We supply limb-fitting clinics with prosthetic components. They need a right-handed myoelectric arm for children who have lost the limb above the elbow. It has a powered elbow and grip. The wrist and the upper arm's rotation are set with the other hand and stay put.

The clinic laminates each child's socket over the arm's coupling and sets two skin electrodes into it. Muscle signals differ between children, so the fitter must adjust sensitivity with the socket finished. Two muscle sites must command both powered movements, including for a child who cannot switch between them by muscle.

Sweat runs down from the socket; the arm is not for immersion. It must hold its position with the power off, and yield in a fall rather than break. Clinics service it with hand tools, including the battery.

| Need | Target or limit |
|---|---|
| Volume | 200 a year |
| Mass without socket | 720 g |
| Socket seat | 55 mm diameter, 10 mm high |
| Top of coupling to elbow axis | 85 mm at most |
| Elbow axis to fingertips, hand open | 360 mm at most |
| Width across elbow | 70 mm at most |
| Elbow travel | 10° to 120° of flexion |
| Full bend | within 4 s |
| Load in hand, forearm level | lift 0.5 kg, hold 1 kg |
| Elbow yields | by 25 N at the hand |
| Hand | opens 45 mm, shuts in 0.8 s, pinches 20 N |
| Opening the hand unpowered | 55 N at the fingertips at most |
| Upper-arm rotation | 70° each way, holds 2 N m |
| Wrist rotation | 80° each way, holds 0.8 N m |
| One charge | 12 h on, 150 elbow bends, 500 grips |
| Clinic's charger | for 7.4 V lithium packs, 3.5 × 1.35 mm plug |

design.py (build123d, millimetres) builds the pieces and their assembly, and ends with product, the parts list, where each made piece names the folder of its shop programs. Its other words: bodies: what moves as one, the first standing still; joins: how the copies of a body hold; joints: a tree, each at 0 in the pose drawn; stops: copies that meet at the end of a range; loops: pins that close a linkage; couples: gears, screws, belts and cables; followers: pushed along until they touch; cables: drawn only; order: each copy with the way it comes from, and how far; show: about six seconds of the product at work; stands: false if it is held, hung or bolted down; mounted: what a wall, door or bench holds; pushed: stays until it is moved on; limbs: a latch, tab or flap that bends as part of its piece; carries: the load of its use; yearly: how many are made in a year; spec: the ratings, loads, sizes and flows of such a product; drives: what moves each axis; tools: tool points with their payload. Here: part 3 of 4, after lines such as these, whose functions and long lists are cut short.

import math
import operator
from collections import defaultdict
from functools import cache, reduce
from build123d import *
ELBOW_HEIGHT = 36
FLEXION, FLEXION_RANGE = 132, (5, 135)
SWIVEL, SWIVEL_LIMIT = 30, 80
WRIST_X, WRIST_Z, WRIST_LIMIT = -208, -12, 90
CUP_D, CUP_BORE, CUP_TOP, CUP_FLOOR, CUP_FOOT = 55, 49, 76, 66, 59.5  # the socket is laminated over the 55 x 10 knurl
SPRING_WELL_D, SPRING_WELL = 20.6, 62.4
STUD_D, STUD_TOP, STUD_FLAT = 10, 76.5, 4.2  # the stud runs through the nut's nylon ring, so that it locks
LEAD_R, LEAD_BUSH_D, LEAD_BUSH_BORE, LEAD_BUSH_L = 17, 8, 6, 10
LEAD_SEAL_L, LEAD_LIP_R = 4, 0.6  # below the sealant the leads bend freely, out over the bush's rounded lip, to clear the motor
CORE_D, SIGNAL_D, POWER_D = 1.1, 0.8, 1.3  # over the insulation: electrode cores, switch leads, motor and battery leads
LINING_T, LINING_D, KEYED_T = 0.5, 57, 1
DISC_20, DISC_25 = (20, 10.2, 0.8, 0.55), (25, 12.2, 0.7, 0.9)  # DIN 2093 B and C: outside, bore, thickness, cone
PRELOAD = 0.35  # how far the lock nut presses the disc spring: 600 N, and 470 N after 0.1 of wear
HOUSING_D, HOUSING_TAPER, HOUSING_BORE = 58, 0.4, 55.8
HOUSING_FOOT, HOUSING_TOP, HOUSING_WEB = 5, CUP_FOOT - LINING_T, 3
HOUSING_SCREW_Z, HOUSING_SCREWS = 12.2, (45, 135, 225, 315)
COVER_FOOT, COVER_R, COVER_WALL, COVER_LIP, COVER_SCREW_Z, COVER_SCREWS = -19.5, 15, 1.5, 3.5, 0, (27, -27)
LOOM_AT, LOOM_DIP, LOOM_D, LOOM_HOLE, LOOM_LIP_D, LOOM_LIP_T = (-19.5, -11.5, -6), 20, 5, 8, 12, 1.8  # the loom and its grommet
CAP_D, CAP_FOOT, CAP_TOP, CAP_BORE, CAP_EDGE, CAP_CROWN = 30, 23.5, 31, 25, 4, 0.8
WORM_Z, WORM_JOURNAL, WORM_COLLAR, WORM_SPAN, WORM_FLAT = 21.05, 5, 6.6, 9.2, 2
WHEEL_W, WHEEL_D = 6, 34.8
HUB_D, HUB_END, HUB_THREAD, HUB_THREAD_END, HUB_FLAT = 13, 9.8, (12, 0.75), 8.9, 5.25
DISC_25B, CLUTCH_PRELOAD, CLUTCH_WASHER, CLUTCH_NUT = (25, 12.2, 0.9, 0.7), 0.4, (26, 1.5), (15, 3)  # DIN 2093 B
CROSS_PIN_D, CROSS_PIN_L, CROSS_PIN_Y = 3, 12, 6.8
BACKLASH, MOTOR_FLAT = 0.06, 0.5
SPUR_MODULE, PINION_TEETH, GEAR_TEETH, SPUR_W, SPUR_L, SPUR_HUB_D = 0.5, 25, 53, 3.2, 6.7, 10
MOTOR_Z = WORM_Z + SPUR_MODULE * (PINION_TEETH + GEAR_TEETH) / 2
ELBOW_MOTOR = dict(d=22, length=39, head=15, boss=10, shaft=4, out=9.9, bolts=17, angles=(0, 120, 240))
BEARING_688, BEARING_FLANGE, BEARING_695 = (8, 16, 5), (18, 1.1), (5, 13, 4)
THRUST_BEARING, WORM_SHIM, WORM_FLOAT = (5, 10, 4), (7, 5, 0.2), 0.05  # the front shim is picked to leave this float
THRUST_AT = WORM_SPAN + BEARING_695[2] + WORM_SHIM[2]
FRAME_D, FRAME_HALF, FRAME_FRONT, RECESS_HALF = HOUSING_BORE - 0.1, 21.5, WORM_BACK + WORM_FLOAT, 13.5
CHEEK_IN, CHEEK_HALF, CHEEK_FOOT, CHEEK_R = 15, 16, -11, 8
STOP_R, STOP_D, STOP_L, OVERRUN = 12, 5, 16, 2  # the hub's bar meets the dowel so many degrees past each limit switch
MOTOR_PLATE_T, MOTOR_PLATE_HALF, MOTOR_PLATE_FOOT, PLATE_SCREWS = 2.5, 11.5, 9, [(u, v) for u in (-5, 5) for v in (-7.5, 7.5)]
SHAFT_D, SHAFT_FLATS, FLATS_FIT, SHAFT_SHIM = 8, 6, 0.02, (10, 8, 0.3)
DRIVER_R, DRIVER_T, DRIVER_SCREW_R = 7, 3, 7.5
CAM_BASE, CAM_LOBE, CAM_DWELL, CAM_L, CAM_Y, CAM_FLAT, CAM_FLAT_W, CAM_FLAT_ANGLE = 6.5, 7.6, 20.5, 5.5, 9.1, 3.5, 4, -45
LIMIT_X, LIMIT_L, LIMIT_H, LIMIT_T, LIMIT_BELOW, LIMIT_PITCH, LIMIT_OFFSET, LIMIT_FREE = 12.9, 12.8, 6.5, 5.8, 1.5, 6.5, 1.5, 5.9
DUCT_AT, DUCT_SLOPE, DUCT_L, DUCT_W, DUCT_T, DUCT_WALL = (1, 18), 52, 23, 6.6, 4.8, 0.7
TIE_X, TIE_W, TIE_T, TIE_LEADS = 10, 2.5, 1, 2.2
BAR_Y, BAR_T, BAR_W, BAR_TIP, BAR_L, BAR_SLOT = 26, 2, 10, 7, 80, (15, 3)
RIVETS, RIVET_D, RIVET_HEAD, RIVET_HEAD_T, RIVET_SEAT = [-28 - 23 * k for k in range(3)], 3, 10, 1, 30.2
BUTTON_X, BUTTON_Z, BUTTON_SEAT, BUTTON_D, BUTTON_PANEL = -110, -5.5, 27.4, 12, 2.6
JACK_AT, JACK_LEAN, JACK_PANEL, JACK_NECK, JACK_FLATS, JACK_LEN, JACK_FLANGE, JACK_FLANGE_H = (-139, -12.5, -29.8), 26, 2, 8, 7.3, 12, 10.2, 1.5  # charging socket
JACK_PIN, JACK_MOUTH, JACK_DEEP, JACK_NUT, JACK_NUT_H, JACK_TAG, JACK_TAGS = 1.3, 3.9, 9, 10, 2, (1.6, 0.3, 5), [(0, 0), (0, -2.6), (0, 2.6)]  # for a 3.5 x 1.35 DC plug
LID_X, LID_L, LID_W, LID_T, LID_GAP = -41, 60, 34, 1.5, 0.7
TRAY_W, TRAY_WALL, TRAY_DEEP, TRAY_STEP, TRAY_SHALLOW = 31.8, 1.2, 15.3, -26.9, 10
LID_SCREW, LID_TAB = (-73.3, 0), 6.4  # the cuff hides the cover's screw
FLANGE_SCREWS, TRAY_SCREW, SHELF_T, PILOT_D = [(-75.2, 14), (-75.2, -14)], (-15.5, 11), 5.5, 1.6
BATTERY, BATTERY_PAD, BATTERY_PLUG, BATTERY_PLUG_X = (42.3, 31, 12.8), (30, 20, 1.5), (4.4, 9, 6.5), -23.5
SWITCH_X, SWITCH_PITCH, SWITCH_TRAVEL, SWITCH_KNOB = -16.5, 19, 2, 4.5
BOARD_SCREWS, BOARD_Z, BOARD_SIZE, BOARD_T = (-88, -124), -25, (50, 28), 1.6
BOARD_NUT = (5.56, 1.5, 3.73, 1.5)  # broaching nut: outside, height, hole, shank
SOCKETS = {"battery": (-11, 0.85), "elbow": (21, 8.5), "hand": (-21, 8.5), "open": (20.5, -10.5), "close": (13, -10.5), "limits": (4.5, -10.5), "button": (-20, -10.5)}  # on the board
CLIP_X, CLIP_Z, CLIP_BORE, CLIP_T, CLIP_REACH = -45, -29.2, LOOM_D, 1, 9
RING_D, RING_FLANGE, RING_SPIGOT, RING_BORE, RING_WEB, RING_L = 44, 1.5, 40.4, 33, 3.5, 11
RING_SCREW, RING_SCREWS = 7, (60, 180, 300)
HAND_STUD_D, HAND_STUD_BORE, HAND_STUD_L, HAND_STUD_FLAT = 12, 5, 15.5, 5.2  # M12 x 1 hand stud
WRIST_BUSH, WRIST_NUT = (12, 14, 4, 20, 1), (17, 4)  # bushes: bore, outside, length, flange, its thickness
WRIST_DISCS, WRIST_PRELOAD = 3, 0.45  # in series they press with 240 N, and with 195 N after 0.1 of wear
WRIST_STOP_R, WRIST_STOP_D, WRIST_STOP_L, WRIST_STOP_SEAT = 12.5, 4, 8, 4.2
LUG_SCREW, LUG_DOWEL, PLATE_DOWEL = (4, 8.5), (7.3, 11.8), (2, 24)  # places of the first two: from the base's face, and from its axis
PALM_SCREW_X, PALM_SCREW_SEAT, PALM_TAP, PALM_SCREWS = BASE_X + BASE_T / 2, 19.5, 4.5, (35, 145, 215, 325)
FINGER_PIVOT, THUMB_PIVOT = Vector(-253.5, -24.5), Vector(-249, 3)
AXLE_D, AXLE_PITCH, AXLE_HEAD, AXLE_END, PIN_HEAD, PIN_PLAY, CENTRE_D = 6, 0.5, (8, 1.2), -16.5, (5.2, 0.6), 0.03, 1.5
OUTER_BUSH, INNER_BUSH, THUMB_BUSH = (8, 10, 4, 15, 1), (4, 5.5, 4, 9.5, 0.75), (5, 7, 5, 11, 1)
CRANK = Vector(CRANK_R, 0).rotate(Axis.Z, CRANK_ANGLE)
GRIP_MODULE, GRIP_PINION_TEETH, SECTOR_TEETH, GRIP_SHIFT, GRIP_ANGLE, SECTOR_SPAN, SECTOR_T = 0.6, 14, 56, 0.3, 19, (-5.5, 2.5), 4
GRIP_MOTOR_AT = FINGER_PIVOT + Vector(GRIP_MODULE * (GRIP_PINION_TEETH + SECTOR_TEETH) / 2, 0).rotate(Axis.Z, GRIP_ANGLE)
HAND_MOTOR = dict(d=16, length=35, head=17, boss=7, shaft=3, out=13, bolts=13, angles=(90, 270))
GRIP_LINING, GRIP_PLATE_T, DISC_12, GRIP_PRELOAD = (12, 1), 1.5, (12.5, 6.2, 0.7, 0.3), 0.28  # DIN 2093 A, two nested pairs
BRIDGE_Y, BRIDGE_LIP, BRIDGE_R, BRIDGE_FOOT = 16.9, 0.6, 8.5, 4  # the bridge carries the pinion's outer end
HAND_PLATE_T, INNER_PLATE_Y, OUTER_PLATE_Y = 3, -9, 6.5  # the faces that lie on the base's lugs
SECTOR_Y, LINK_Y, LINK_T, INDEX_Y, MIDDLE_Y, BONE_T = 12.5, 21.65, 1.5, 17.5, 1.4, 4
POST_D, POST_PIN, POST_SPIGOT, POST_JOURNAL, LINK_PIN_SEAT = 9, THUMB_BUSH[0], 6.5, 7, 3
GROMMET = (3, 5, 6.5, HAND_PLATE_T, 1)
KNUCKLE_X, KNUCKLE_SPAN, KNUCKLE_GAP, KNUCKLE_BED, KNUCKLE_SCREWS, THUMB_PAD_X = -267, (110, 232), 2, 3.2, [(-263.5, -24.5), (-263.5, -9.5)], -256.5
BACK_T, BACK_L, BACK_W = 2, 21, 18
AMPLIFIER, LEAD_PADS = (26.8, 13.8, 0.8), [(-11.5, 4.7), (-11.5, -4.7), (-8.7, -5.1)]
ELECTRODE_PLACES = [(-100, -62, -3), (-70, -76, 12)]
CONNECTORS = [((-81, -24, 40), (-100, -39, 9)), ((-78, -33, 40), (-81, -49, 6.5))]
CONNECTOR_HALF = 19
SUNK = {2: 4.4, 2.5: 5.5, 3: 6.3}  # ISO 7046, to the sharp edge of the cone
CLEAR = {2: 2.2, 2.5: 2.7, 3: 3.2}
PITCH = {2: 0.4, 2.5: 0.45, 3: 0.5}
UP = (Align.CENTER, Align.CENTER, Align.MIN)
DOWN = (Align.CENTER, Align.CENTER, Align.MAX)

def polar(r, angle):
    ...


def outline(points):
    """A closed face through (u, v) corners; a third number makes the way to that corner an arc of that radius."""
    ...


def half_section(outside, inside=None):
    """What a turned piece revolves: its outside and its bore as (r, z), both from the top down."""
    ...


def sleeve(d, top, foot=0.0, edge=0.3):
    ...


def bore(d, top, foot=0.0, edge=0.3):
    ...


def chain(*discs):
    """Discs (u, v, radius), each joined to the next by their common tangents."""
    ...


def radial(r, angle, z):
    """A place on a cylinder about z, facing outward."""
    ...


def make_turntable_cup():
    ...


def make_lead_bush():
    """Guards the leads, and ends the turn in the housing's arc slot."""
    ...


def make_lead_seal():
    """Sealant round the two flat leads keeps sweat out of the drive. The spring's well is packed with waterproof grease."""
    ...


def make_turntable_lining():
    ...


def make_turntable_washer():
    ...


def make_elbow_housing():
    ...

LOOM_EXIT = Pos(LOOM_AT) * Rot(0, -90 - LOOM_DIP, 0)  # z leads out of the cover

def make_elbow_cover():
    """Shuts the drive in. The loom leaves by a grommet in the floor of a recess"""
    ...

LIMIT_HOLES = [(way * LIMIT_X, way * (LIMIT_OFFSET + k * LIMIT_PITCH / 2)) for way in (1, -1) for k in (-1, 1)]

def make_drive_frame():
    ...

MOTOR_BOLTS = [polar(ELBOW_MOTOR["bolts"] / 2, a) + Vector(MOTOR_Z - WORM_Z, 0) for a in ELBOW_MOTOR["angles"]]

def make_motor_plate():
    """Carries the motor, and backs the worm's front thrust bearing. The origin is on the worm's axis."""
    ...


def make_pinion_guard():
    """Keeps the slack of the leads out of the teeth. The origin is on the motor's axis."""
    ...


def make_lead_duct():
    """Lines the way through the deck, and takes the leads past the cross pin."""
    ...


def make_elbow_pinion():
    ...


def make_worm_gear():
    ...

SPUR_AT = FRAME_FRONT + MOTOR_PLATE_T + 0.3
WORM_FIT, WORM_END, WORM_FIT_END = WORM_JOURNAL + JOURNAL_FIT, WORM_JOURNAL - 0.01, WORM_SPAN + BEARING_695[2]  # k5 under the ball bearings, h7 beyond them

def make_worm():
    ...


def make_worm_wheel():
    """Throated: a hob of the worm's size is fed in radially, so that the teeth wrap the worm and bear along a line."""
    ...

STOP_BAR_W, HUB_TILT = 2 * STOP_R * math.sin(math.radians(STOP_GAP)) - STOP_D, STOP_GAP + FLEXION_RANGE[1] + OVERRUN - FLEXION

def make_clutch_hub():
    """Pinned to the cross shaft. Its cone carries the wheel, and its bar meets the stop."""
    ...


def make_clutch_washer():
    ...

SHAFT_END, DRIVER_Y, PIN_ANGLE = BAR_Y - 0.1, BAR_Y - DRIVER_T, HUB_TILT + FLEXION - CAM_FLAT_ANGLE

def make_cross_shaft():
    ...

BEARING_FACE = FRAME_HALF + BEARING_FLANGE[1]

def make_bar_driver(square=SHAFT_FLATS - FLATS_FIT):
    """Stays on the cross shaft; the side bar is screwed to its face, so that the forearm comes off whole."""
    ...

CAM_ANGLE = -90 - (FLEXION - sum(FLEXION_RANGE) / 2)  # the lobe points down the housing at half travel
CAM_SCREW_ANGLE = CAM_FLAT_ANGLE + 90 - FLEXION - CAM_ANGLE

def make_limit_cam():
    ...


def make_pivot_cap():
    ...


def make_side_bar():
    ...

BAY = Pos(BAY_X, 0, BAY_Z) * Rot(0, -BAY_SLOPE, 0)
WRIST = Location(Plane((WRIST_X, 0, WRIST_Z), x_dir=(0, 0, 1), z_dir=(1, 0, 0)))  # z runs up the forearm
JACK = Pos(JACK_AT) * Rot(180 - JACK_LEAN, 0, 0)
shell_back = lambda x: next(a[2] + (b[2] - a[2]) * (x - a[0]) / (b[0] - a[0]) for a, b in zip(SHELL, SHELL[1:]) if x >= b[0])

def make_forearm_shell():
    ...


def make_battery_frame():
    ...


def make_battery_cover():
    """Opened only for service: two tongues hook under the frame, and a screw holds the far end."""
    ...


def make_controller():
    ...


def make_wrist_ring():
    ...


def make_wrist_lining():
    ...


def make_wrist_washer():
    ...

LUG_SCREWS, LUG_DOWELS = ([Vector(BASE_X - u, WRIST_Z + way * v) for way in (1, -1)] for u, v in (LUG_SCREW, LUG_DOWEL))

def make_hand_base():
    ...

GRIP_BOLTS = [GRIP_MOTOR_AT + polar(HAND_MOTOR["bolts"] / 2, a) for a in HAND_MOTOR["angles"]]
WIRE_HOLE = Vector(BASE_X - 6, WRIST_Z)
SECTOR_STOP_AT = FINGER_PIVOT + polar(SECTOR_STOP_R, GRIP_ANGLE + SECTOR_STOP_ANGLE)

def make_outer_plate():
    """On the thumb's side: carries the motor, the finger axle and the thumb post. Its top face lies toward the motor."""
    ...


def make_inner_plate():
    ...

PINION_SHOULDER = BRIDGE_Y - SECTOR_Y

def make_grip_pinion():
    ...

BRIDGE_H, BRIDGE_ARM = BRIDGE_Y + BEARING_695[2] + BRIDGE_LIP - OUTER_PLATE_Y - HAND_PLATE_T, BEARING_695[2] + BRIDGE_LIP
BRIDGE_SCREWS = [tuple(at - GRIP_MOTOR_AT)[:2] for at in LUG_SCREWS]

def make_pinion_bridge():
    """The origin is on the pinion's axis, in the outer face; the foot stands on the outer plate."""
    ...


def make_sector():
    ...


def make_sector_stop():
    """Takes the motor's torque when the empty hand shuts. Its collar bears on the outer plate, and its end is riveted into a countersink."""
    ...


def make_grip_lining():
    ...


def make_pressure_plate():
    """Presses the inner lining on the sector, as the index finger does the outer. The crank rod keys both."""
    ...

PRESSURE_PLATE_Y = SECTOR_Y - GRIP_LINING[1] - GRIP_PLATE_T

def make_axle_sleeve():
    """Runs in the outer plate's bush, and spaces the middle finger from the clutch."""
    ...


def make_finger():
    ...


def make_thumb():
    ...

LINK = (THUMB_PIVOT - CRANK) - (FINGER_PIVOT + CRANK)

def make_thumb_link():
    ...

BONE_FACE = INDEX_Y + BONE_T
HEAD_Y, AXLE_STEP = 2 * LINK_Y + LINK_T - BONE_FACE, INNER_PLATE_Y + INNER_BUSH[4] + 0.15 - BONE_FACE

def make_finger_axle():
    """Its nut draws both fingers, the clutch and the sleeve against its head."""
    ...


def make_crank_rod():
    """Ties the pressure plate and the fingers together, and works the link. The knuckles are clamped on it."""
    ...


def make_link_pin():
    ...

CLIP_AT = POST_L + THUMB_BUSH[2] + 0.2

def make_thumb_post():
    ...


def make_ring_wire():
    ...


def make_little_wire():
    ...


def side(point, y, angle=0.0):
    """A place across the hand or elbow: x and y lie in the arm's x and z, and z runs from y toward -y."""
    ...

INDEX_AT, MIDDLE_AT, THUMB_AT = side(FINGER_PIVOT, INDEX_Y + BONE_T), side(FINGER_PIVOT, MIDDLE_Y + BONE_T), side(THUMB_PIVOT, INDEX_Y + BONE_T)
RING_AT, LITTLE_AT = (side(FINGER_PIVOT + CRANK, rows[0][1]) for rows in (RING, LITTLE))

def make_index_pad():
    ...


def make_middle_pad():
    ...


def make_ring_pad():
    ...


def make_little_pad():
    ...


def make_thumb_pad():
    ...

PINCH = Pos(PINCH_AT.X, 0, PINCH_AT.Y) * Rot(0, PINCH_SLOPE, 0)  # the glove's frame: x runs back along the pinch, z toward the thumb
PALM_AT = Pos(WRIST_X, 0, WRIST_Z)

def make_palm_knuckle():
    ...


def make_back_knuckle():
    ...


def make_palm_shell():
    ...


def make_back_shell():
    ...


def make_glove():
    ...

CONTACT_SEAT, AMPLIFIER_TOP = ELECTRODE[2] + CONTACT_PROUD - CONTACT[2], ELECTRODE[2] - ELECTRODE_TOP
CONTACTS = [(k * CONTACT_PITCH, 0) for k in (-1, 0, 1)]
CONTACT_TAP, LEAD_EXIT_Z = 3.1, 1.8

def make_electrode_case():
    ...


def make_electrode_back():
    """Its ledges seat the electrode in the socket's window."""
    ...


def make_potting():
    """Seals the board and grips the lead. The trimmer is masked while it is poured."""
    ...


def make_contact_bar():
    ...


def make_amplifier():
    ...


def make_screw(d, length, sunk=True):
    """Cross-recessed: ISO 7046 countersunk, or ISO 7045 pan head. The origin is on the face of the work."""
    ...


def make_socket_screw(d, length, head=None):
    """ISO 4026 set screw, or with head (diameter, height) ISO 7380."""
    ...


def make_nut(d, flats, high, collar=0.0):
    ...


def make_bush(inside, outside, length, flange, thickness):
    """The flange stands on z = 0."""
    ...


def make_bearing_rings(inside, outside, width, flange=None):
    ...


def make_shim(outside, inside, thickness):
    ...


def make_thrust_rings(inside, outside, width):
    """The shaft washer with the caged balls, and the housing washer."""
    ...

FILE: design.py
def make_dowel(d, length):
    with BuildPart() as dowel:
        revolve(half_section(sleeve(d, length, edge=d / 10)), Axis.Z)
    return dowel.part


def make_spring_pin():  # drawn as fitted; free, it is 0.4 larger
    with BuildPart() as pin:
        Cylinder(CROSS_PIN_D / 2, CROSS_PIN_L, align=DOWN)
        chamfer(pin.edges().filter_by(GeomType.CIRCLE), 0.6, 0.3)
        Cylinder(CROSS_PIN_D / 2 - 0.6, CROSS_PIN_L, align=DOWN, mode=Mode.SUBTRACT)
        Box(0.36, CROSS_PIN_D, CROSS_PIN_L, align=(Align.CENTER, Align.MAX, Align.MAX), mode=Mode.SUBTRACT)
    return pin.part


def make_disc_spring(outside, inside, t, cone):  # drawn at its free height, with the nut set into it by the preload
    with BuildPart() as disc:
        revolve(Plane.XZ * outline([(outside / 2, 0), (outside / 2, t), (inside / 2, cone + t), (inside / 2, cone)]), Axis.Z)
    return disc.part


def make_e_clip():
    with BuildPart() as clip:
        with BuildSketch():
            Circle(4.5)
            Circle(2, mode=Mode.SUBTRACT)
            Rectangle(5, 3.3, align=(Align.MIN, Align.CENTER), mode=Mode.SUBTRACT)
        extrude(amount=0.7)
    return clip.part


def make_rivet():
    grip = RIVET_SEAT - BAR_Y
    with BuildPart() as rivet:
        revolve(half_section([(RIVET_HEAD / 2 - 0.6, RIVET_HEAD_T), (RIVET_HEAD / 2, RIVET_HEAD_T - 0.6, 0.6), (RIVET_HEAD / 2, 0), (RIVET_D / 2, 0), (RIVET_D / 2, -grip), (2.4, -grip), (2, -grip - 0.8)]), Axis.Z)
    return rivet.part


def make_gear_motor(d, length, head, boss, shaft, out, bolts, angles):
    with BuildPart() as motor:
        revolve(half_section([(boss / 2, 1.5), (boss / 2, 0), *sleeve(d, 0, -head), *sleeve(d - 0.1, -head - 0.1, -length, 0.4)]), Axis.Z)
        Cylinder(shaft / 2 + 0.05, 8, mode=Mode.SUBTRACT)
        with Locations(*[polar(bolts / 2, a) for a in angles]):
            Cylinder(1, 4, align=DOWN, mode=Mode.SUBTRACT)
        with Locations(*[(0, way * 2.5, -length) for way in (1, -1)]):
            Box(1.6, 0.4, 2, align=DOWN)  # terminals
    return motor.part


def make_gear_motor_shaft(shaft, out, **_):
    with BuildPart() as spindle:
        revolve(half_section(sleeve(shaft, out, -3.9)), Axis.Z)
        with Locations((shaft / 2 - MOTOR_FLAT, 0, 3)):
            Box(shaft, shaft, out, align=(Align.MIN, Align.CENTER, Align.MIN), mode=Mode.SUBTRACT)
    return spindle.part


def make_limit_switch():
    middle = LIMIT_H / 2 - LIMIT_BELOW
    with BuildPart() as case:
        with Locations((0, middle, 0)):
            Box(LIMIT_L, LIMIT_H, LIMIT_T, align=UP)
        chamfer(case.edges().filter_by(Axis.Z), 0.4)
        with GridLocations(LIMIT_PITCH, 0, 2, 1):
            Cylinder(1, LIMIT_T, align=UP, mode=Mode.SUBTRACT)
        with Locations((-LIMIT_OFFSET, LIMIT_H - LIMIT_BELOW - 1, LIMIT_T / 2)):
            Cylinder(0.85, 2.4, rotation=(90, 0, 0), mode=Mode.SUBTRACT)
        with BuildSketch(Plane.XY.offset(LIMIT_T - 1.2)):
            with Locations((0, middle)):
                Rectangle(LIMIT_L, LIMIT_H)
                Rectangle(LIMIT_L - 0.4, LIMIT_H - 0.4, mode=Mode.SUBTRACT)
        extrude(amount=0.15, mode=Mode.SUBTRACT)  # joint of case and cover
    return case.part


def make_limit_terminals():
    with BuildPart() as tabs:
        with Locations(*[(k * 5.08, -LIMIT_BELOW, LIMIT_T / 2) for k in (-1, 0, 1)]):
            Box(0.5, 3.5, 1.2, align=(Align.CENTER, Align.MAX, Align.CENTER))
    return tabs.part


def make_limit_plunger():
    with BuildPart() as plunger:
        with Locations((-LIMIT_OFFSET, LIMIT_FREE - 1.05, LIMIT_T / 2)):
            Cylinder(0.8, 2.1, rotation=(90, 0, 0))
        fillet(plunger.edges().group_by(Axis.Y)[-1], 0.32)
    return plunger.part


def make_button_body():
    with BuildPart() as body:
        revolve(half_section([(5.6, 1.5), (7.3, 0.6), (7.3, 0), (BUTTON_D / 2, 0), (BUTTON_D / 2, -12), (5, -12), (5, -18)], [(4.6, 1.5), (4.6, -2.6), (0, -2.6), (0, -18)]), Axis.Z)
        with Locations((-2.5, 0, -18), (2.5, 0, -18)):
            Box(0.5, 2.2, 5, align=DOWN)
    return body.part


def make_button():
    with BuildPart() as button:
        revolve(half_section(sleeve(9, 1.8, -1, 0.25)), Axis.Z)
    return button.part


def make_charging_socket():
    with BuildPart() as body:
        Cylinder(JACK_NECK / 2, JACK_LEN, align=DOWN)
        Box(JACK_NECK, JACK_FLATS, 2 * JACK_LEN, mode=Mode.INTERSECT)  # two flats keep it from turning
        Cylinder(JACK_FLANGE / 2, JACK_FLANGE_H, align=UP)
        chamfer(body.edges().group_by(Axis.Z)[-1], 0.5)
        with Locations((0, 0, JACK_FLANGE_H)):
            Cylinder(JACK_MOUTH / 2, JACK_DEEP, align=DOWN, mode=Mode.SUBTRACT)
    return body.part


def make_socket_contacts():
    wide, thick, long = JACK_TAG
    with BuildPart() as metal:
        with Locations((0, 0, JACK_FLANGE_H - JACK_DEEP)):
            Cylinder(JACK_PIN / 2, JACK_DEEP - 1, align=UP)
        fillet(metal.edges().group_by(Axis.Z)[-1], 0.3 * JACK_PIN)
        for x, y in JACK_TAGS:
            with Locations((x, y, -JACK_LEN - long / 2)):
                Box(wide, thick, long)
            with Locations(Location((x, y, -JACK_LEN - 0.65 * long), (90, 0, 0))):
                Cylinder(0.28 * wide, 2, mode=Mode.SUBTRACT)  # wire eye
    return metal.part


def make_socket_nut():
    with BuildPart() as nut:
        with BuildSketch(Plane.XY.offset(-JACK_PANEL)):
            RegularPolygon(JACK_NUT / 2, 6, major_radius=False, rotation=30)
            Circle(JACK_NECK / 2 + 0.02, mode=Mode.SUBTRACT)
        extrude(amount=-JACK_NUT_H)
    return nut.part


def make_power_switch():
    with BuildPart() as switch:
        Box(5.6, SWITCH_PITCH + 4.5, 1.6, align=DOWN)
        Box(5.6, 13, 5.5, align=DOWN)
        Box(SWITCH_KNOB + 0.1, SWITCH_KNOB + 1.5 + SWITCH_TRAVEL, 2.1, align=DOWN, mode=Mode.SUBTRACT)
        with GridLocations(0, SWITCH_PITCH, 1, 2):
            Cylinder(1, 2, align=DOWN, mode=Mode.SUBTRACT)
        with Locations(*[(0, k * 4, -5.5) for k in (-1, 0, 1)]):
            Box(1.6, 0.5, 2, align=DOWN)
    return switch.part


def make_power_slider():
    with BuildPart() as slider:
        Box(SWITCH_KNOB, SWITCH_KNOB, LID_T + 2.5, align=UP)
        chamfer(slider.edges().group_by(Axis.Z)[-1], 0.3)
        with Locations((0, 0, -0.05)):
            Box(SWITCH_KNOB, SWITCH_KNOB + 1.5, 2, align=DOWN)
        Box(SWITCH_KNOB, SWITCH_KNOB, 1)
    return slider.part


def make_battery():
    with BuildPart() as pack:
        Box(*BATTERY, align=UP)
        fillet(pack.edges().filter_by(Axis.X), 2)
    return pack.part


def make_battery_pad():
    with BuildPart() as pad:
        Box(*BATTERY_PAD, align=DOWN)
    return pad.part


def make_battery_connector(plug):
    """The mating face is at y = 0, and the leads leave toward +y."""
    with BuildPart() as half:
        Box(*BATTERY_PLUG, align=(Align.CENTER, Align.MIN, Align.MIN))
        chamfer(half.edges().filter_by(Axis.Y).group_by(Axis.Z)[-1], 0.8)
        with Locations((0, 0, 1)):
            Box(2.6, 5, 4.4, align=(Align.CENTER, Align.MAX if plug else Align.MIN, Align.MIN), mode=Mode.ADD if plug else Mode.SUBTRACT)
    return half.part


def make_board_nut():
    outside, high, hole, shank = BOARD_NUT
    with BuildPart() as nut:
        revolve(half_section([*sleeve(outside, high, edge=0.2)[:2], (outside / 2, 0), (hole / 2, 0), (hole / 2, -shank)], [(1, high), (1, -shank)]), Axis.Z)
    return nut.part


def make_cable_tie():
    """Round the motor at the origin, and the leads on its +y side."""
    r = ELBOW_MOTOR["d"] / 2 - 0.05
    with BuildPart() as tie:
        with BuildSketch():
            add(chain((0, 0, r + TIE_T), (0, r + TIE_LEADS, TIE_LEADS + TIE_T)))
            with Locations((0, -r - 2)):
                RectangleRounded(4.6, 3.6, 0.8)
            add(chain((0, 0, r), (0, r + TIE_LEADS, TIE_LEADS)), mode=Mode.SUBTRACT)
        extrude(amount=TIE_W / 2, both=True)
    return tie.part


def make_grommet(hole, seat, outside, panel, lip):
    r, neck, top = outside / 2, seat / 2, panel + lip
    with BuildPart() as grommet:
        revolve(half_section([(r - 0.7, top), (r, top - 0.6), (r, panel), (neck, panel), (neck, 0), (r, 0), (r, 0.6 - lip), (r - 0.7, -lip)], bore(hole, top, -lip)), Axis.Z)
    return grommet.part


def make_loom_grommet():
    with BuildPart() as grommet:
        with Locations((0, 0, LOOM_LIP_T / 2), (0, 0, -COVER_WALL - LOOM_LIP_T / 2)):
            Cylinder(LOOM_LIP_D / 2, LOOM_LIP_T)
        fillet(grommet.edges(), 0.4 * LOOM_LIP_T)
        with Locations((0, 0, -COVER_WALL / 2)):
            Cylinder(LOOM_HOLE / 2, COVER_WALL)  # the groove that the panel sits in
        with Locations((0, 0, LOOM_LIP_T)):
            Cylinder(LOOM_D / 2, COVER_WALL + 2 * LOOM_LIP_T, align=DOWN, mode=Mode.SUBTRACT)
        rims = grommet.edges().filter_by(GeomType.CIRCLE).filter_by(lambda e: abs(e.radius - LOOM_D / 2) < 0.01).sort_by(Axis.Z)
        fillet(rims, 0.2 * LOOM_LIP_T)
    return grommet.part


def make_cable_clip():
    """The screw is at the origin, and the cables run along x."""
    loop = CLIP_BORE / 2 + CLIP_T
    with BuildPart() as clip:
        with BuildSketch(Plane.YZ):
            with Locations((-CLIP_REACH, 0)):
                Rectangle(CLIP_REACH + 4, 2 * CLIP_T, align=Align.MIN)
            with Locations((-CLIP_REACH, loop)):
                Circle(loop)
                Circle(CLIP_BORE / 2, mode=Mode.SUBTRACT)
        extrude(amount=4, both=True)
        fillet(clip.edges().filter_by(Axis.Z).group_by(Axis.Y)[-1], 3)
        Cylinder(CLEAR[3] / 2, 2 * CLIP_T, align=UP, mode=Mode.SUBTRACT)
    return clip.part


def make_connector_half(plug):
    """Overmoulded three-pole inline connector: the mating face is at z = 0, and the cable leaves toward +z."""
    stations = [(4, 11, 6.5), (8, 11, 6.5), (11, 5.8, 5.2), (CONNECTOR_HALF, 5, 4.4)] if plug else [(3, 11, 7.5), (13, 9.5, 7), (14, 5.6, 5), (CONNECTOR_HALF, 5, 4.4)]
    with BuildPart() as half:
        for z, wide, thick in stations:
            with BuildSketch(Plane.XY.offset(z)):
                RectangleRounded(wide, thick, 2)
        loft(ruled=True)
        Box(9, 4.6, stations[0][0], align=UP)
        with Locations((0, 2.3, 0)):
            Box(3, 1.6, stations[0][0], align=UP)  # key and latch
        if plug:
            Box(7, 2.6, 5, align=DOWN)
        else:
            Box(7, 2.6, 5, align=UP, mode=Mode.SUBTRACT)
    return half.part


# ================================================================ Places
ARM = Pos(0, 0, ELBOW_HEIGHT)
UPPER = ARM * Rot(0, 90 - FLEXION, 0)  # the housing's frame
CUP = UPPER * Rot(0, 0, SWIVEL)
SEAL_PLACE = CUP * Pos(-LEAD_R, 0, CUP_FLOOR) * Rot(0, 0, -SWIVEL)
ORIGIN = Vector(0, 0)
along_worm = lambda x, z=WORM_Z: UPPER * Location(Plane((-x, 0, z), x_dir=(0, 0, 1), z_dir=(-1, 0, 0)))
outward = lambda y, x=0.0, z=0.0: Location(Plane((x, y, z), x_dir=(1, 0, 0), z_dir=(0, math.copysign(1, y), 0)))
FLIP = Rot(180, 0, 0)
WORM_PLACE = along_worm(0)
ELBOW_MOTOR_PLACE = along_worm(FRAME_FRONT, MOTOR_Z)
TIE_PLACE = along_worm(-TIE_X, MOTOR_Z) * Rot(0, 0, 180)
GEAR_PLACE, PINION_PLACE = along_worm(SPUR_AT), along_worm(SPUR_AT, MOTOR_Z)
HUB_PLACE = UPPER * side(ORIGIN, 0, HUB_TILT)
CLUTCH_PLACE = HUB_PLACE * FLIP * Pos(0, 0, WHEEL_W / 2)
CAM_PLACE = UPPER * side(ORIGIN, CAM_Y + CAM_L, CAM_ANGLE)
CAM_SCREW_PLACE = CAM_PLACE * radial(CAM_FLAT + 3, CAM_SCREW_ANGLE, CAM_L / 2)

CLIP_PLACE = ARM * Pos(CLIP_X, 0, CLIP_Z) * Rot(0, 0, 90)
WORM_ENDS = [WORM_PLACE, WORM_PLACE * FLIP]
LIMIT_PLACES = [UPPER * side(Vector(way * LIMIT_X, way * LIMIT_OFFSET), CHEEK_IN, way * 90) for way in (1, -1)]
LIMIT_PRESSED = (0, 0.34)
DUCT_PLACE = UPPER * Location(Plane((DUCT_AT[0], DUCT_T / 2 - CHEEK_IN + 0.05, DUCT_AT[1]), x_dir=(0, 1, 0), z_dir=Vector(-1, 0, 0).rotate(Axis.Y, -DUCT_SLOPE))) * Rot(0, 0, 90)
GRIP_MOTOR_PLACE = ARM * side(GRIP_MOTOR_AT, OUTER_PLATE_Y) * FLIP
GRIP_PINION_PLACE = ARM * side(GRIP_MOTOR_AT, SECTOR_Y, GRIP_ANGLE) * FLIP * Rot(0, 0, 180 / GRIP_PINION_TEETH)
BRIDGE_PLACE = ARM * side(GRIP_MOTOR_AT, BRIDGE_Y + BRIDGE_ARM)
POST_PLACE = ARM * side(THUMB_PIVOT, OUTER_PLATE_Y + HAND_PLATE_T, -120) * FLIP
BUTTON_PLACE = ARM * outward(-BUTTON_SEAT, BUTTON_X, BUTTON_Z)
SWITCH_PLACE = ARM * BAY * Pos(SWITCH_X, 0, -LID_T)
BATTERY_PLACE = ARM * BAY * Pos(TRAY_STEP - BATTERY[0] / 2 - 0.25, 0, -TRAY_DEEP)
PLUG_PLACE = ARM * BAY * Pos(BATTERY_PLUG_X, 0, -TRAY_SHALLOW)
BOARD_PLACE = ARM * Pos(sum(BOARD_SCREWS) / 2, 0, BOARD_Z)
ELECTRODES = [Pos(x, y, BACK_T) * Rot(0, 0, turn) for x, y, turn in ELECTRODE_PLACES]
JOINED = [ARM * Location(Plane((Vector(a) + Vector(b)) / 2, x_dir=(Vector(b) - Vector(a)).cross(Vector(0.3, -0.7, 0.6)), z_dir=Vector(b) - Vector(a))) for a, b in CONNECTORS]
NUT_AT = SPRING_WELL + KEYED_T + DISC_20[2] + DISC_20[3] - PRELOAD
WRIST_WASHER_AT, WRIST_DISC_H = RING_WEB + WRIST_BUSH[4], sum(DISC_25[2:])
WRIST_NUT_AT = WRIST_WASHER_AT + KEYED_T + WRIST_DISCS * WRIST_DISC_H - WRIST_PRELOAD
GRIP_PAIR_H = 2 * DISC_12[2] + DISC_12[3]
GRIP_SPRINGS = ARM * side(FINGER_PIVOT, MIDDLE_Y - GRIP_PAIR_H)
set_screw = lambda place, shaft: place * radial(shaft / 2 - MOTOR_FLAT + 3, 0, (SPUR_W + SPUR_L) / 2)
point = lambda place, *p: [round(v, 3) for v in (place * Pos(*p or (0, 0, 0))).position]
heading = lambda place, *p: [round(v, 5) for v in (place * Pos(*p)).position - place.position]

if __name__ == "__main__":
    inner_688, outer_688 = make_bearing_rings(*BEARING_688, BEARING_FLANGE)
    inner_695, outer_695 = make_bearing_rings(*BEARING_695)
    inner_thrust, outer_thrust = make_thrust_rings(*THRUST_BEARING)
    disc_20, rivet, cap, bar, driver = make_disc_spring(*DISC_20), make_rivet(), make_pivot_cap(), make_side_bar(), make_bar_driver()
    limit, plunger, set_2, nut_2, pan_3, pan_2 = make_limit_switch(), make_limit_plunger(), make_socket_screw(2, 3), make_nut(2, 4, 1.6), make_screw(3, 6, False), make_screw(2, 5, False)
    sunk_2x4, sunk_2x5, sunk_2x6, sunk_2x12, sunk_25, sunk_3 = (make_screw(*size) for size in ((2, 4), (2, 5), (2, 6), (2, 12), (2.5, 6), (3, 8)))
    case, back, contact, amplifier, plug, socket = make_electrode_case(), make_electrode_back(), make_contact_bar(), make_amplifier(), make_connector_half(True), make_connector_half(False)
    assembly = Compound(children=[
        CUP * make_turntable_cup(),  # Turntable cup-1
        CUP * Pos(-LEAD_R, 0, CUP_FLOOR - LEAD_BUSH_L) * make_lead_bush(),  # Lead bush-1
        SEAL_PLACE * make_lead_seal(),  # Lead seal-1
        CUP * Pos(0, 0, HOUSING_TOP) * make_turntable_lining(),  # Turntable lining-1
        UPPER * Pos(0, 0, SPRING_WELL) * make_turntable_washer(),  # Turntable washer-1
        UPPER * Pos(0, 0, SPRING_WELL + KEYED_T) * disc_20,  # Turntable spring-1
        UPPER * Pos(0, 0, NUT_AT) * Rot(0, 0, 10) * make_nut(STUD_D, 16, 8.4, 3),  # Lock nut-1
        UPPER * make_elbow_housing(),  # Elbow housing-1
        *[UPPER * radial(HOUSING_D / 2 + 0.08, a, HOUSING_SCREW_Z) * pan_3 for a in HOUSING_SCREWS],  # Housing screw
        UPPER * make_elbow_cover(),  # Elbow cover-1
        UPPER * LOOM_EXIT * make_loom_grommet(),  # Loom grommet-1
        *[UPPER * radial(HOUSING_D / 2, a, COVER_SCREW_Z) * sunk_2x5 for a in COVER_SCREWS],  # Screw M2x5
        UPPER * make_drive_frame(),  # Drive frame-1
        UPPER * side(Vector(STOP_R, 0), STOP_L - FRAME_HALF) * make_dowel(STOP_D, STOP_L),  # Elbow stop-1
        along_worm(FRAME_FRONT) * make_motor_plate(),  # Motor plate-1
        *[along_worm(FRAME_FRONT + MOTOR_PLATE_T) * Pos(at) * sunk_25 for at in PLATE_SCREWS],  # Screw M2.5x6
        *[along_worm(FRAME_FRONT + MOTOR_PLATE_T) * Pos(at) * sunk_2x5 for at in MOTOR_BOLTS],  # Screw M2x5
        ELBOW_MOTOR_PLACE * make_gear_motor(**ELBOW_MOTOR),  # Elbow motor-1
        ELBOW_MOTOR_PLACE * make_gear_motor_shaft(**ELBOW_MOTOR),  # Elbow motor shaft-1
        PINION_PLACE * make_elbow_pinion(),  # Elbow pinion-1
        GEAR_PLACE * make_worm_gear(),  # Worm gear-1
        *[set_screw(place, shaft) * set_2 for place, shaft in ((PINION_PLACE, ELBOW_MOTOR["shaft"]), (GEAR_PLACE, WORM_JOURNAL))],  # Set screw
        along_worm(FRAME_FRONT + MOTOR_PLATE_T, MOTOR_Z) * make_pinion_guard(),  # Pinion guard-1
        DUCT_PLACE * make_lead_duct(),  # Lead duct-1
        TIE_PLACE * make_cable_tie(),  # Cable tie-1
        WORM_PLACE * make_worm(),  # Worm-1
        *[end * Pos(0, 0, WORM_SPAN) * inner_695 for end in WORM_ENDS],  # Worm bearing inner
        *[end * Pos(0, 0, WORM_SPAN) * outer_695 for end in WORM_ENDS],  # Worm bearing outer
        *[end * Pos(0, 0, WORM_FIT_END) * make_shim(*WORM_SHIM) for end in WORM_ENDS],  # Worm shim
        *[end * Pos(0, 0, THRUST_AT) * inner_thrust for end in WORM_ENDS],  # Thrust bearing inner
        *[end * Pos(0, 0, THRUST_AT) * outer_thrust for end in WORM_ENDS],  # Thrust bearing outer
        UPPER * side(ORIGIN, 0) * make_worm_wheel(),  # Worm wheel-1
        HUB_PLACE * make_clutch_hub(),  # Clutch hub-1
        CLUTCH_PLACE * make_clutch_washer(),  # Clutch washer-1
        CLUTCH_PLACE * Pos(0, 0, CLUTCH_WASHER[1]) * make_disc_spring(*DISC_25B),  # Clutch spring-1
        CLUTCH_PLACE * Pos(0, 0, CLUTCH_WASHER[1] + sum(DISC_25B[2:]) - CLUTCH_PRELOAD) * make_nut(HUB_THREAD[0], *CLUTCH_NUT),  # Clutch nut-1
        HUB_PLACE * radial(CROSS_PIN_L / 2, -90, CROSS_PIN_Y) * make_spring_pin(),  # Cross pin-1
        ARM * side(ORIGIN, 0, CAM_FLAT_ANGLE) * make_cross_shaft(),  # Cross shaft-1
        *[ARM * outward(way * (BEARING_FACE - BEARING_688[2])) * inner_688 for way in (1, -1)],  # Elbow bearing inner
        *[ARM * outward(way * (BEARING_FACE - BEARING_688[2])) * outer_688 for way in (1, -1)],  # Elbow bearing outer
        CAM_PLACE * make_limit_cam(),  # Limit cam-1
        CAM_SCREW_PLACE * make_socket_screw(3, 3),  # Cam screw-1
        *[place * limit for place in LIMIT_PLACES],  # Limit switch
        *[place * make_limit_terminals() for place in LIMIT_PLACES],  # Limit terminals
        *[place * Pos(0, -pressed, 0) * plunger for place, pressed in zip(LIMIT_PLACES, LIMIT_PRESSED)],  # Limit plunger
        *[UPPER * outward(FRAME_HALF, x, z) * make_screw(2, 14, False) for x, z in LIMIT_HOLES],  # Limit screw
        *[UPPER * side(Vector(x, z), CHEEK_IN - LIMIT_T) * nut_2 for x, z in LIMIT_HOLES],  # Nut M2
        *[ARM * outward(way * BEARING_FACE) * make_shim(*SHAFT_SHIM) for way in (1, -1)],  # Shaft shim
        *[ARM * side(ORIGIN, y, CAM_FLAT_ANGLE) * driver for y in (BAR_Y, -DRIVER_Y)],  # Bar driver
        *[ARM * outward(way * BAR_Y) * bar for way in (1, -1)],  # Side bar
        *[ARM * outward(way * (BAR_Y + BAR_T), x) * make_screw(2.5, 5) for way in (1, -1) for x in (DRIVER_SCREW_R, -DRIVER_SCREW_R)],  # Screw M2.5x5
        *[ARM * outward(way * CAP_FOOT) * cap for way in (1, -1)],  # Pivot cap
        *[ARM * outward(way * CAP_TOP) * make_screw(3, 10) for way in (1, -1)],  # Screw M3x10
        ARM * make_forearm_shell(),  # Forearm shell-1
        *[ARM * outward(way * RIVET_SEAT, x) * rivet for way in (1, -1) for x in RIVETS],  # Rivet
        ARM * BAY * make_battery_frame(),  # Battery frame-1
        *[ARM * BAY * Pos(at) * make_screw(2, 8) for at in (*FLANGE_SCREWS, LID_SCREW)],  # Flange screw
        ARM * BAY * Pos(*TRAY_SCREW, -TRAY_SHALLOW) * make_screw(2, 6, False),  # Tray screw-1
        ARM * BAY * make_battery_cover(),  # Battery cover-1
        BATTERY_PLACE * make_battery(),  # Battery-1
        BATTERY_PLACE * Pos(0, 0, TRAY_DEEP - LID_T) * make_battery_pad(),  # Battery pad-1
        PLUG_PLACE * make_battery_connector(False),  # Battery socket-1
        PLUG_PLACE * Rot(0, 0, 180) * make_battery_connector(True),  # Battery plug-1
        SWITCH_PLACE * make_power_switch(),  # Power switch-1
        SWITCH_PLACE * Pos(0, SWITCH_TRAVEL / 2, 0) * make_power_slider(),  # Power slider-1
        *[SWITCH_PLACE * Pos(0, way * SWITCH_PITCH / 2, LID_T) * sunk_2x4 for way in (1, -1)],  # Screw M2x4
        BUTTON_PLACE * make_button_body(),  # Changeover switch-1
        BUTTON_PLACE * make_button(),  # Changeover button-1
        BUTTON_PLACE * Pos(0, 0, -BUTTON_PANEL - 3) * make_nut(BUTTON_D, 14, 3),  # Button nut-1
        ARM * JACK * make_charging_socket(),  # Charging socket-1
        ARM * JACK * make_socket_contacts(),  # Socket contacts-1
        ARM * JACK * make_socket_nut(),  # Socket nut-1
        BOARD_PLACE * make_controller(),  # Controller-1
        *[ARM * Pos(x, 0, shell_back(x)) * FLIP * sunk_2x12 for x in BOARD_SCREWS],  # Screw M2x12
        *[ARM * Pos(x, 0, BOARD_Z + BOARD_T) * make_board_nut() for x in BOARD_SCREWS],  # Board nut
        CLIP_PLACE * make_cable_clip(),  # Cable clip-1
        ARM * Pos(CLIP_X, 0, shell_back(CLIP_X)) * FLIP * make_socket_screw(3, 10, (5.7, 1.65)),  # Clip screw-1
        ARM * Pos(CLIP_X, 0, CLIP_Z + 2 * CLIP_T) * make_nut(3, 5.5, 2.4),  # Nut M3-1
        ARM * WRIST * make_wrist_ring(),  # Wrist ring-1
        *[ARM * WRIST * radial(RING_D / 2, a, RING_SCREW) * sunk_25 for a in RING_SCREWS],  # Screw M2.5x6
        ARM * WRIST * Pos(0, 0, -LINING_T) * make_wrist_lining(),  # Wrist lining-1
        ARM * WRIST * Pos(0, 0, RING_WEB) * make_bush(*WRIST_BUSH),  # Wrist bush-1
        ARM * WRIST * Pos(0, 0, WRIST_WASHER_AT) * make_wrist_washer(),  # Wrist washer-1
        *[ARM * WRIST * Pos(0, 0, WRIST_WASHER_AT + KEYED_T + (k + k % 2) * WRIST_DISC_H) * Rot(180 * k, 0, 0) * make_disc_spring(*DISC_25) for k in range(WRIST_DISCS)],  # Wrist spring
        ARM * WRIST * Pos(0, 0, WRIST_NUT_AT) * make_nut(HAND_STUD_D, *WRIST_NUT),  # Wrist nut-1
        ARM * WRIST * Pos(0, 0, -LINING_T) * make_hand_base(),  # Hand base-1
        ARM * WRIST * Pos(-WRIST_STOP_R, 0, -LINING_T - WRIST_STOP_SEAT) * make_dowel(WRIST_STOP_D, WRIST_STOP_L),  # Wrist stop-1
        ARM * side(FINGER_PIVOT, OUTER_PLATE_Y + HAND_PLATE_T) * make_outer_plate(),  # Outer plate-1
        ARM * side(FINGER_PIVOT, INNER_PLATE_Y) * make_inner_plate(),  # Inner plate-1
        ARM * side(WIRE_HOLE, INNER_PLATE_Y) * make_grommet(*GROMMET),  # Grommet-1
        *[ARM * outward(INNER_PLATE_Y - HAND_PLATE_T, at.X, at.Y) * sunk_3 for at in LUG_SCREWS],  # Screw M3x8
        *[ARM * side(at, INNER_PLATE_Y - HAND_PLATE_T + PLATE_DOWEL[1] + 0.5) * make_dowel(*PLATE_DOWEL) for at in LUG_DOWELS],  # Plate dowel
        ARM * side(SECTOR_STOP_AT, OUTER_PLATE_Y + HAND_PLATE_T) * FLIP * make_sector_stop(),  # Sector stop-1
        ARM * side(FINGER_PIVOT, OUTER_PLATE_Y) * make_bush(*OUTER_BUSH),  # Outer bush-1
        ARM * side(FINGER_PIVOT, INNER_PLATE_Y) * FLIP * make_bush(*INNER_BUSH),  # Inner bush-1
        ARM * side(THUMB_PIVOT, INDEX_Y) * make_bush(*THUMB_BUSH),  # Thumb bush-1
        GRIP_MOTOR_PLACE * make_gear_motor(**HAND_MOTOR),  # Hand motor-1
        GRIP_PINION_PLACE * Pos(0, 0, OUTER_PLATE_Y - SECTOR_Y) * make_gear_motor_shaft(**HAND_MOTOR),  # Hand motor shaft-1
        *[ARM * outward(OUTER_PLATE_Y + HAND_PLATE_T, at.X, at.Y) * sunk_2x6 for at in GRIP_BOLTS],  # Screw M2x6
        GRIP_PINION_PLACE * make_grip_pinion(),  # Grip pinion-1
        GRIP_PINION_PLACE * Pos(0, 0, PINION_SHOULDER) * inner_695,  # Pinion bearing inner-1
        GRIP_PINION_PLACE * Pos(0, 0, PINION_SHOULDER) * outer_695,  # Pinion bearing outer-1
        BRIDGE_PLACE * make_pinion_bridge(),  # Pinion bridge-1
        *[BRIDGE_PLACE * Pos(*at, BRIDGE_H - BRIDGE_FOOT) * FLIP * make_screw(3, 12, False) for at in BRIDGE_SCREWS],  # Bridge screw
        ARM * side(FINGER_PIVOT, SECTOR_Y + SECTOR_T, GRIP_ANGLE) * make_sector(),  # Sector-1
        *[ARM * side(FINGER_PIVOT, y) * make_grip_lining() for y in (INDEX_Y, SECTOR_Y)],  # Grip lining
        ARM * side(FINGER_PIVOT, PRESSURE_PLATE_Y + GRIP_PLATE_T) * make_pressure_plate(),  # Pressure plate-1
        ARM * side(FINGER_PIVOT, PRESSURE_PLATE_Y) * make_axle_sleeve(),  # Axle sleeve-1
        *[GRIP_SPRINGS * Rot(turn, 0, 0) * Pos(0, 0, k * DISC_12[2]) * make_disc_spring(*DISC_12) for turn, k in ((180, 1), (180, 0), (0, 0), (0, 1))],  # Grip spring
        GRIP_SPRINGS * Pos(0, 0, GRIP_PAIR_H - GRIP_PRELOAD) * make_nut(AXLE_D, 10, 3),  # Axle nut-1
        ARM * side(FINGER_PIVOT, BONE_FACE) * FLIP * make_finger_axle(),  # Finger axle-1
        ARM * side(FINGER_PIVOT + CRANK, HEAD_Y) * FLIP * make_crank_rod(),  # Crank rod-1
        *[ARM * at * make_finger() for at in (INDEX_AT, MIDDLE_AT)],  # Finger
        ARM * RING_AT * make_ring_wire(),  # Ring wire-1
        ARM * LITTLE_AT * make_little_wire(),  # Little wire-1
        ARM * THUMB_AT * make_thumb(),  # Thumb-1
        POST_PLACE * make_thumb_post(),  # Thumb post-1
        POST_PLACE * Pos(0, 0, -HAND_PLATE_T) * FLIP * make_nut(POST_PIN, 8, 2.5),  # Post nut-1
        POST_PLACE * Pos(0, 0, CLIP_AT + 0.025) * make_e_clip(),  # Thumb clip-1
        ARM * side(THUMB_PIVOT - CRANK, HEAD_Y) * FLIP * make_link_pin(),  # Link pin-1
        ARM * side(FINGER_PIVOT + CRANK, LINK_Y + LINK_T, math.degrees(math.atan2(LINK.Y, LINK.X))) * make_thumb_link(),  # Thumb link-1
        ARM * INDEX_AT * make_index_pad(),  # Index pad-1
        ARM * MIDDLE_AT * make_middle_pad(),  # Middle pad-1
        ARM * RING_AT * make_ring_pad(),  # Ring pad-1
        ARM * LITTLE_AT * make_little_pad(),  # Little pad-1
        ARM * THUMB_AT * make_thumb_pad(),  # Thumb pad-1
        ARM * make_palm_knuckle(),  # Palm knuckle-1
        ARM * make_back_knuckle(),  # Back knuckle-1
        *[ARM * Pos(*at, (FINGER_PIVOT + CRANK).Y - KNUCKLE_BED) * FLIP * make_screw(2, 8) for at in KNUCKLE_SCREWS],  # Knuckle screw
        ARM * PALM_AT * make_palm_shell(),  # Palm shell-1
        ARM * PALM_AT * make_back_shell(),  # Back shell-1
        *[ARM * WRIST * radial(PALM_SCREW_SEAT, a - 90, PALM_SCREW_X - WRIST_X) * sunk_2x6 for a in PALM_SCREWS],  # Screw M2x6
        ARM * PINCH * make_glove(),  # Glove-1
        *[place * case for place in ELECTRODES],  # Electrode case
        *[place * Pos(0, 0, -BACK_T) * back for place in ELECTRODES],  # Electrode back
        *[place * Pos(x, y, CONTACT_SEAT) * Rot(0, 0, 90) * contact for place in ELECTRODES for x, y in CONTACTS],  # Contact bar
        *[place * Pos(0, 0, AMPLIFIER_TOP) * FLIP * amplifier for place in ELECTRODES],  # Amplifier
        *[place * Pos(x, y, AMPLIFIER_TOP - AMPLIFIER[2]) * FLIP * pan_2 for place in ELECTRODES for x, y in CONTACTS],  # Contact screw
        *[place * make_potting() for place in ELECTRODES],  # Potting
        *[place * plug for place in JOINED],  # Lead plug
        *[place * Rot(0, 180, 0) * socket for place in JOINED],  # Lead socket
    ])

# ================================================================ Product
GOLD, HARD_COAT, SKIN, COVERS, GLOVE, STEEL = "#c9820e anodised aluminium", "#55544f anodised aluminium", "#bf8c68 paint", "#b5846a paint", "#c49468 rubber", "stainless steel"
AL, HARD_AL, SHEET, SHAFT_STEEL, SPRING_WIRE = "aluminium 6061-T6", "aluminium 7075-T6", "stainless steel 304", "alloy steel 42CrMo4", "stainless spring steel 301"
made = lambda name, material, finish, **more: {name: {"folder": name.lower().replace(" ", "_"), "material": material, "finish": finish, **more}}
unit = lambda name, material, finish, grams, **more: {"bought": name, "material": material, "finish": finish, "grams": grams, **more}
thread = lambda male, d, pitch, start, end: {"male": male, "d": d, "pitch": pitch, "from": list(start), "to": list(end)}
countersunk = lambda d, length: unit(f"countersunk cross-recess screw ISO 7046 M{d}x{length}, A2", SHEET, STEEL, round(0.006 * d * d * (length + 1), 2), threads=[thread(True, d, PITCH[d], (0, 0, (d - SUNK[d]) / 2), (0, 0, -length))])
motor_holes = lambda motor: [thread(False, 2, 0.4, at, at - Vector(0, 0, 4)) for at in (polar(motor["bolts"] / 2, a) for a in motor["angles"])]
copies = lambda name, *numbers: [f"{name}-{n}" for n in numbers]
one = lambda *names: [f"{name}-1" for name in names]
rings = lambda bearing, n: [f"{bearing} bearing {ring}-{n}" for ring in ("inner", "outer")]
ELBOW_UNIT = "coreless planetary gear motor 22 mm, 7.4 V 7 W, 16:1, 560 rpm, 0.09 N m, 1.3 A"
HAND_UNIT = "coreless planetary gear motor with roller backlock 16 mm, 7.4 V 2 W, 216:1, 40 rpm, 0.3 N m, 0.7 N m at 1 A"
FLANGED_UNIT = "flanged ball bearing F688ZZ, 8 x 16 x 5, flange 18 x 1.1"
THRUST_UNIT = "miniature thrust ball bearing F5-10M, 5 x 10 x 4, grooved, 0.9 kN"
LIMIT_UNIT = "subminiature microswitch 12.8 x 6.5 x 5.8, 3 A 125 V, PCB"
BUTTON_UNIT = "panel push button 12 mm, momentary, flush, 2 A"
SWITCH_UNIT = "slide switch SPDT with M2 ears, 3 A 30 V"
PLUG_UNIT = "two-pole keyed battery connector, 2.5 mm pitch, 3 A"
JACK_UNIT = "DC barrel socket, panel 3.5 x 1.35, M8, 12 V 1 A"
LEAD_UNIT = "three-pole keyed inline connector, overmoulded, 1 A"
X, Y, Z = [1, 0, 0], [0, 1, 0], [0, 0, 1]
minus = lambda way: [-v for v in way]
SIDES = ((1, Y), (2, minus(Y)))
RISE, FRONT, OUT_OF_BAY = heading(UPPER, 0, 0, 1), heading(UPPER, -1, 0, 0), heading(BAY, 0, 0, 1)
CORES = {"index": "Finger-1", "middle": "Finger-2", "ring": "Ring wire-1", "little": "Little wire-1", "thumb": "Thumb-1"}
in_hand = lambda at, y: point(ARM, at.X, y, at.Y)
hinge = lambda name, on, moves, at, axis, limits=None, **more: {"name": name, "type": "hinge", "on": on, "moves": moves, "at": at, "axis": axis, **({"range": limits} if limits else {}), **more}
slide = lambda name, on, at, axis, limits, **more: {"name": name, "type": "slide", "on": on, "moves": name, "at": at, "axis": axis, "range": limits, **more}


def put(names, way=None, travel=30, **more):
    return {"put": [names] if isinstance(names, str) else names, **({"from": way, "travel": travel} if way else {}), **more}


def group(name, *steps):
    return {"group": name, "steps": list(steps)}


def screwed_radially(names, frame, angles):
    return [put(name, heading(frame, *polar(1, a)), 12) for name, a in zip(names, angles)]


def course(stops):
    """Body, place and heading at each point of the stops, which are (body, frame, points)."""
    way = [(body, (frame * Pos(p)).position) for body, frame, points in stops for p in points]
    legs = [(b - a).normalized() for (_, a), (_, b) in zip(way, way[1:])]
    return [(body, at, (a + b).normalized()) for (body, at), a, b in zip(way, [legs[0], *legs], [*legs, legs[-1]])]


def cable(d, finish, *stops):
    return {"d": d, "finish": finish, "through": [[body, [round(v, 2) for v in at], [round(v, 3) for v in head]] for body, at, head in course(stops)]}


def flat_lead(d, finish, stops, ends):
    """Cores that lie side by side along the stops; each goes on alone to its own end."""
    beside = lambda head, k: head.cross(Vector(0, 0.02, 1)).normalized() * (d * (k - (len(ends) - 1) / 2))
    return [cable(d, finish, *[(body, Location(), [at + beside(head, k)]) for body, at, head in course(stops)], end) for k, end in enumerate(ends)]


shifted = lambda points, *by: [Vector(p) + Vector(by) for p in points]
GREY, RED, BLACK = "#8a8a88 rubber", "red rubber", "black rubber"
POLES = ((1, RED), (-1, BLACK))
# Inside the elbow the leads are tied to the motor and drop through the duct. In one braided sleeve they leave by the grommet and cross the joint in a slack loop
TURNTABLE_LOOP = [(-13.5, -10, 52), (-10, -13.5, 50.5), (-2, -18.5, 50.5), (9, -20, 50), (16.5, -17, 46.5), (16.5, -14, 42)]
CLIP_EYE = (CLIP_X + CLIP_REACH, CLIP_Z + CLIP_BORE / 2 + CLIP_T)
LOOM = [("housing", UPPER * LOOM_EXIT, [(0, 0, z) for z in (-3.5, 0)]),
        ("forearm", ARM, [(-15.5, -11.5, -23), (-25, -11.5, -25.8), (-38, -12, -25.5), (-51.5, -11.5, -25), (-62.5, -7, -25), (-67, 4, -24), (-62.5, 15, -22), (-51.5, 19.5, -21), (-40.5, 15, -23.5),
                          *[(CLIP_EYE[0], y, CLIP_EYE[1]) for y in (4.5, 0, -4.5)]])]
PAST_CLIP = [(-37.5, -8, -22.5), (-42, -9.5, -19), (-52, -8.5, -18), (-66, -7, -17.5)]
LIMIT_WAYS, PAST_WHEEL = [[(19, 11.5, -6), (14, 11.5, -11.5), (5, 11.5, -14), (-8, 11.5, -13.5), (-18, 10, -9.5)], []], [(-22.3, 7, -2), (-22, 1, 2.5), (-19.5, -4.5, 3), (-16, -8, 0.5)]
SUPPLY_LOOP = [(SWITCH_X, 0, -11), (-14, 1, -16), (-5, 4, -19), (3, 9, -19), (0, 14, -21), (-10, 12, -23), (-22, 6, -23)]  # slack to lift the battery cover aside
RETURN_LEAD = [(0, 8.5, 2), (0.2, 11.8, 2), (2, 13, 1.6), (3.5, 10.5, 0.9), (4.4, 5.5, 0.8)]
WRIST_WAY = [(-229, -30.5, -14.5), (-223.5, -25, -13), (-220.5, -17, WRIST_Z), (WIRE_HOLE.X, -8, WRIST_Z), (-217.5, -2.5, WRIST_Z), (-211, 0, WRIST_Z), (-195, 0, WRIST_Z)]

TAILS = [[(-25, -19, 85), (-18.5, -12, 81), (-15.5, -8.6, 73)], [(-25, -26.5, 85.5), (-18, -17, 83), (-14.2, -9.2, 73)]]
LEADS = [[(-107, -41, 0), (-124, -40, -8), (-145, -39, -20), (-166, -40, -30), (-179, -47, -33), (-185, -56, -34), (-188, -69, -34), (-191, -83, -34), (-189, -94, -35), (-181, -103, -35), (-169, -107, -35),
          (-154, -104, -35), (-137, -94, -35), (-118, -86, -35), (-102, -81, -35)],
         [(-82, -50.5, 0), (-85, -51, -9), (-90, -51, -22), (-98, -50.5, -33), (-112, -50, -35), (-120, -55, -32.5), (-122, -66, -31), (-126, -76, -34), (-135, -85, -35), (-149, -95, -33.5), (-163, -99, -34), (-177, -96, -33),
          (-192, -87, -31), (-201, -75, -32), (-199, -63, -33), (-186, -58, -31), (-165, -53, -33), (-148, -52, -34), (-132, -57, -34)]]


def to_socket(name, du, dv, *before):
    """Down into one pole of a socket on the controller."""
    u, v = SOCKETS[name]
    return "forearm", BOARD_PLACE, [*before, (u + du, v + dv, 11), (u + du, v + dv, BOARD_T + 1)]


def to_jack(tag):
    x, y = JACK_TAGS[tag]
    return "forearm", ARM * JACK, [(16, y - 3, -20), (7, y - 0.5, -19), (x, y, -JACK_LEN - 4.5)]


def down_the_housing(in_tie, in_duct):
    """From the cable tie through the duct; each lead has its own place across both."""
    return [("housing", TIE_PLACE, [(*in_tie, z) for z in (-2, 2)]), ("housing", UPPER, shifted([(4.5, -14, 36), (4.5, -13.5, 28)], in_duct[0], -in_duct[1], 0)),
            ("housing", DUCT_PLACE, [(*in_duct, z) for z in (-4, -1, 2, DUCT_L - 3, DUCT_L + 0.5)])]


def through_elbow(up, across):
    """One lead's place in the loom."""
    way = course([*LOOM, ("forearm", ARM, PAST_CLIP)])
    return [(body, Location(Plane(at, x_dir=head.cross(Vector(Z)), z_dir=head)), [(across, -up, 0)]) for body, at, head in way]


def electrode_lead(n):
    electrode, under = ELECTRODES[1 - n], AMPLIFIER_TOP - AMPLIFIER[2]
    stops = [("socket", JOINED[n], [(0, 0, CONNECTOR_HALF - 1)]), ("socket", ARM, LEADS[n]), ("socket", electrode, [(x, 0, LEAD_EXIT_Z) for x in (-19, -14)])]
    return flat_lead(CORE_D, GREY, stops, [("socket", electrode, [(x - 1, -0.8 * y, LEAD_EXIT_Z), (x, -y, under)]) for x, y in LEAD_PADS])


def electrode_tail(n, name, way):
    stops = [("socket", JOINED[n], [(0, 0, 1 - CONNECTOR_HALF)]), ("socket", UPPER, TAILS[n]), ("socket", SEAL_PLACE, [(way * CORE_D / 2, 0, z) for z in (2, 0, -LEAD_SEAL_L, -LEAD_BUSH_L)]),
             ("housing", UPPER, shifted(TURNTABLE_LOOP, 0.6 * way, 0, 0.6 * way)), *down_the_housing((0.6 * way, 13.1), (-0.9 + 0.6 * way, 0)),
             *through_elbow(way * CORE_D / 2, 0), ("forearm", BOARD_PLACE, [(30, -9, 14 + way)])]
    return flat_lead(CORE_D, GREY, stops, [to_socket(name, 1.5 * pin, 0) for pin in (1, 0, -1)])


def limit_lead(n, pole):
    """To the common (pole -1) or the normally closed terminal."""
    tab, pin = (5.08 * pole, -LIMIT_BELOW - 3.2, LIMIT_T / 2), 2 * n + 0.5 * pole - 1
    return cable(SIGNAL_D, BLACK, ("housing", LIMIT_PLACES[n], [tab, Vector(tab) - Vector(0, 1.8, 0)]), ("housing", UPPER, shifted(LIMIT_WAYS[n] + PAST_WHEEL, 0, 0, SIGNAL_D * pin)),
                 *through_elbow(1.5, SIGNAL_D * pin), to_socket("limits", pin, 0, (18, pin - 5, 15)))
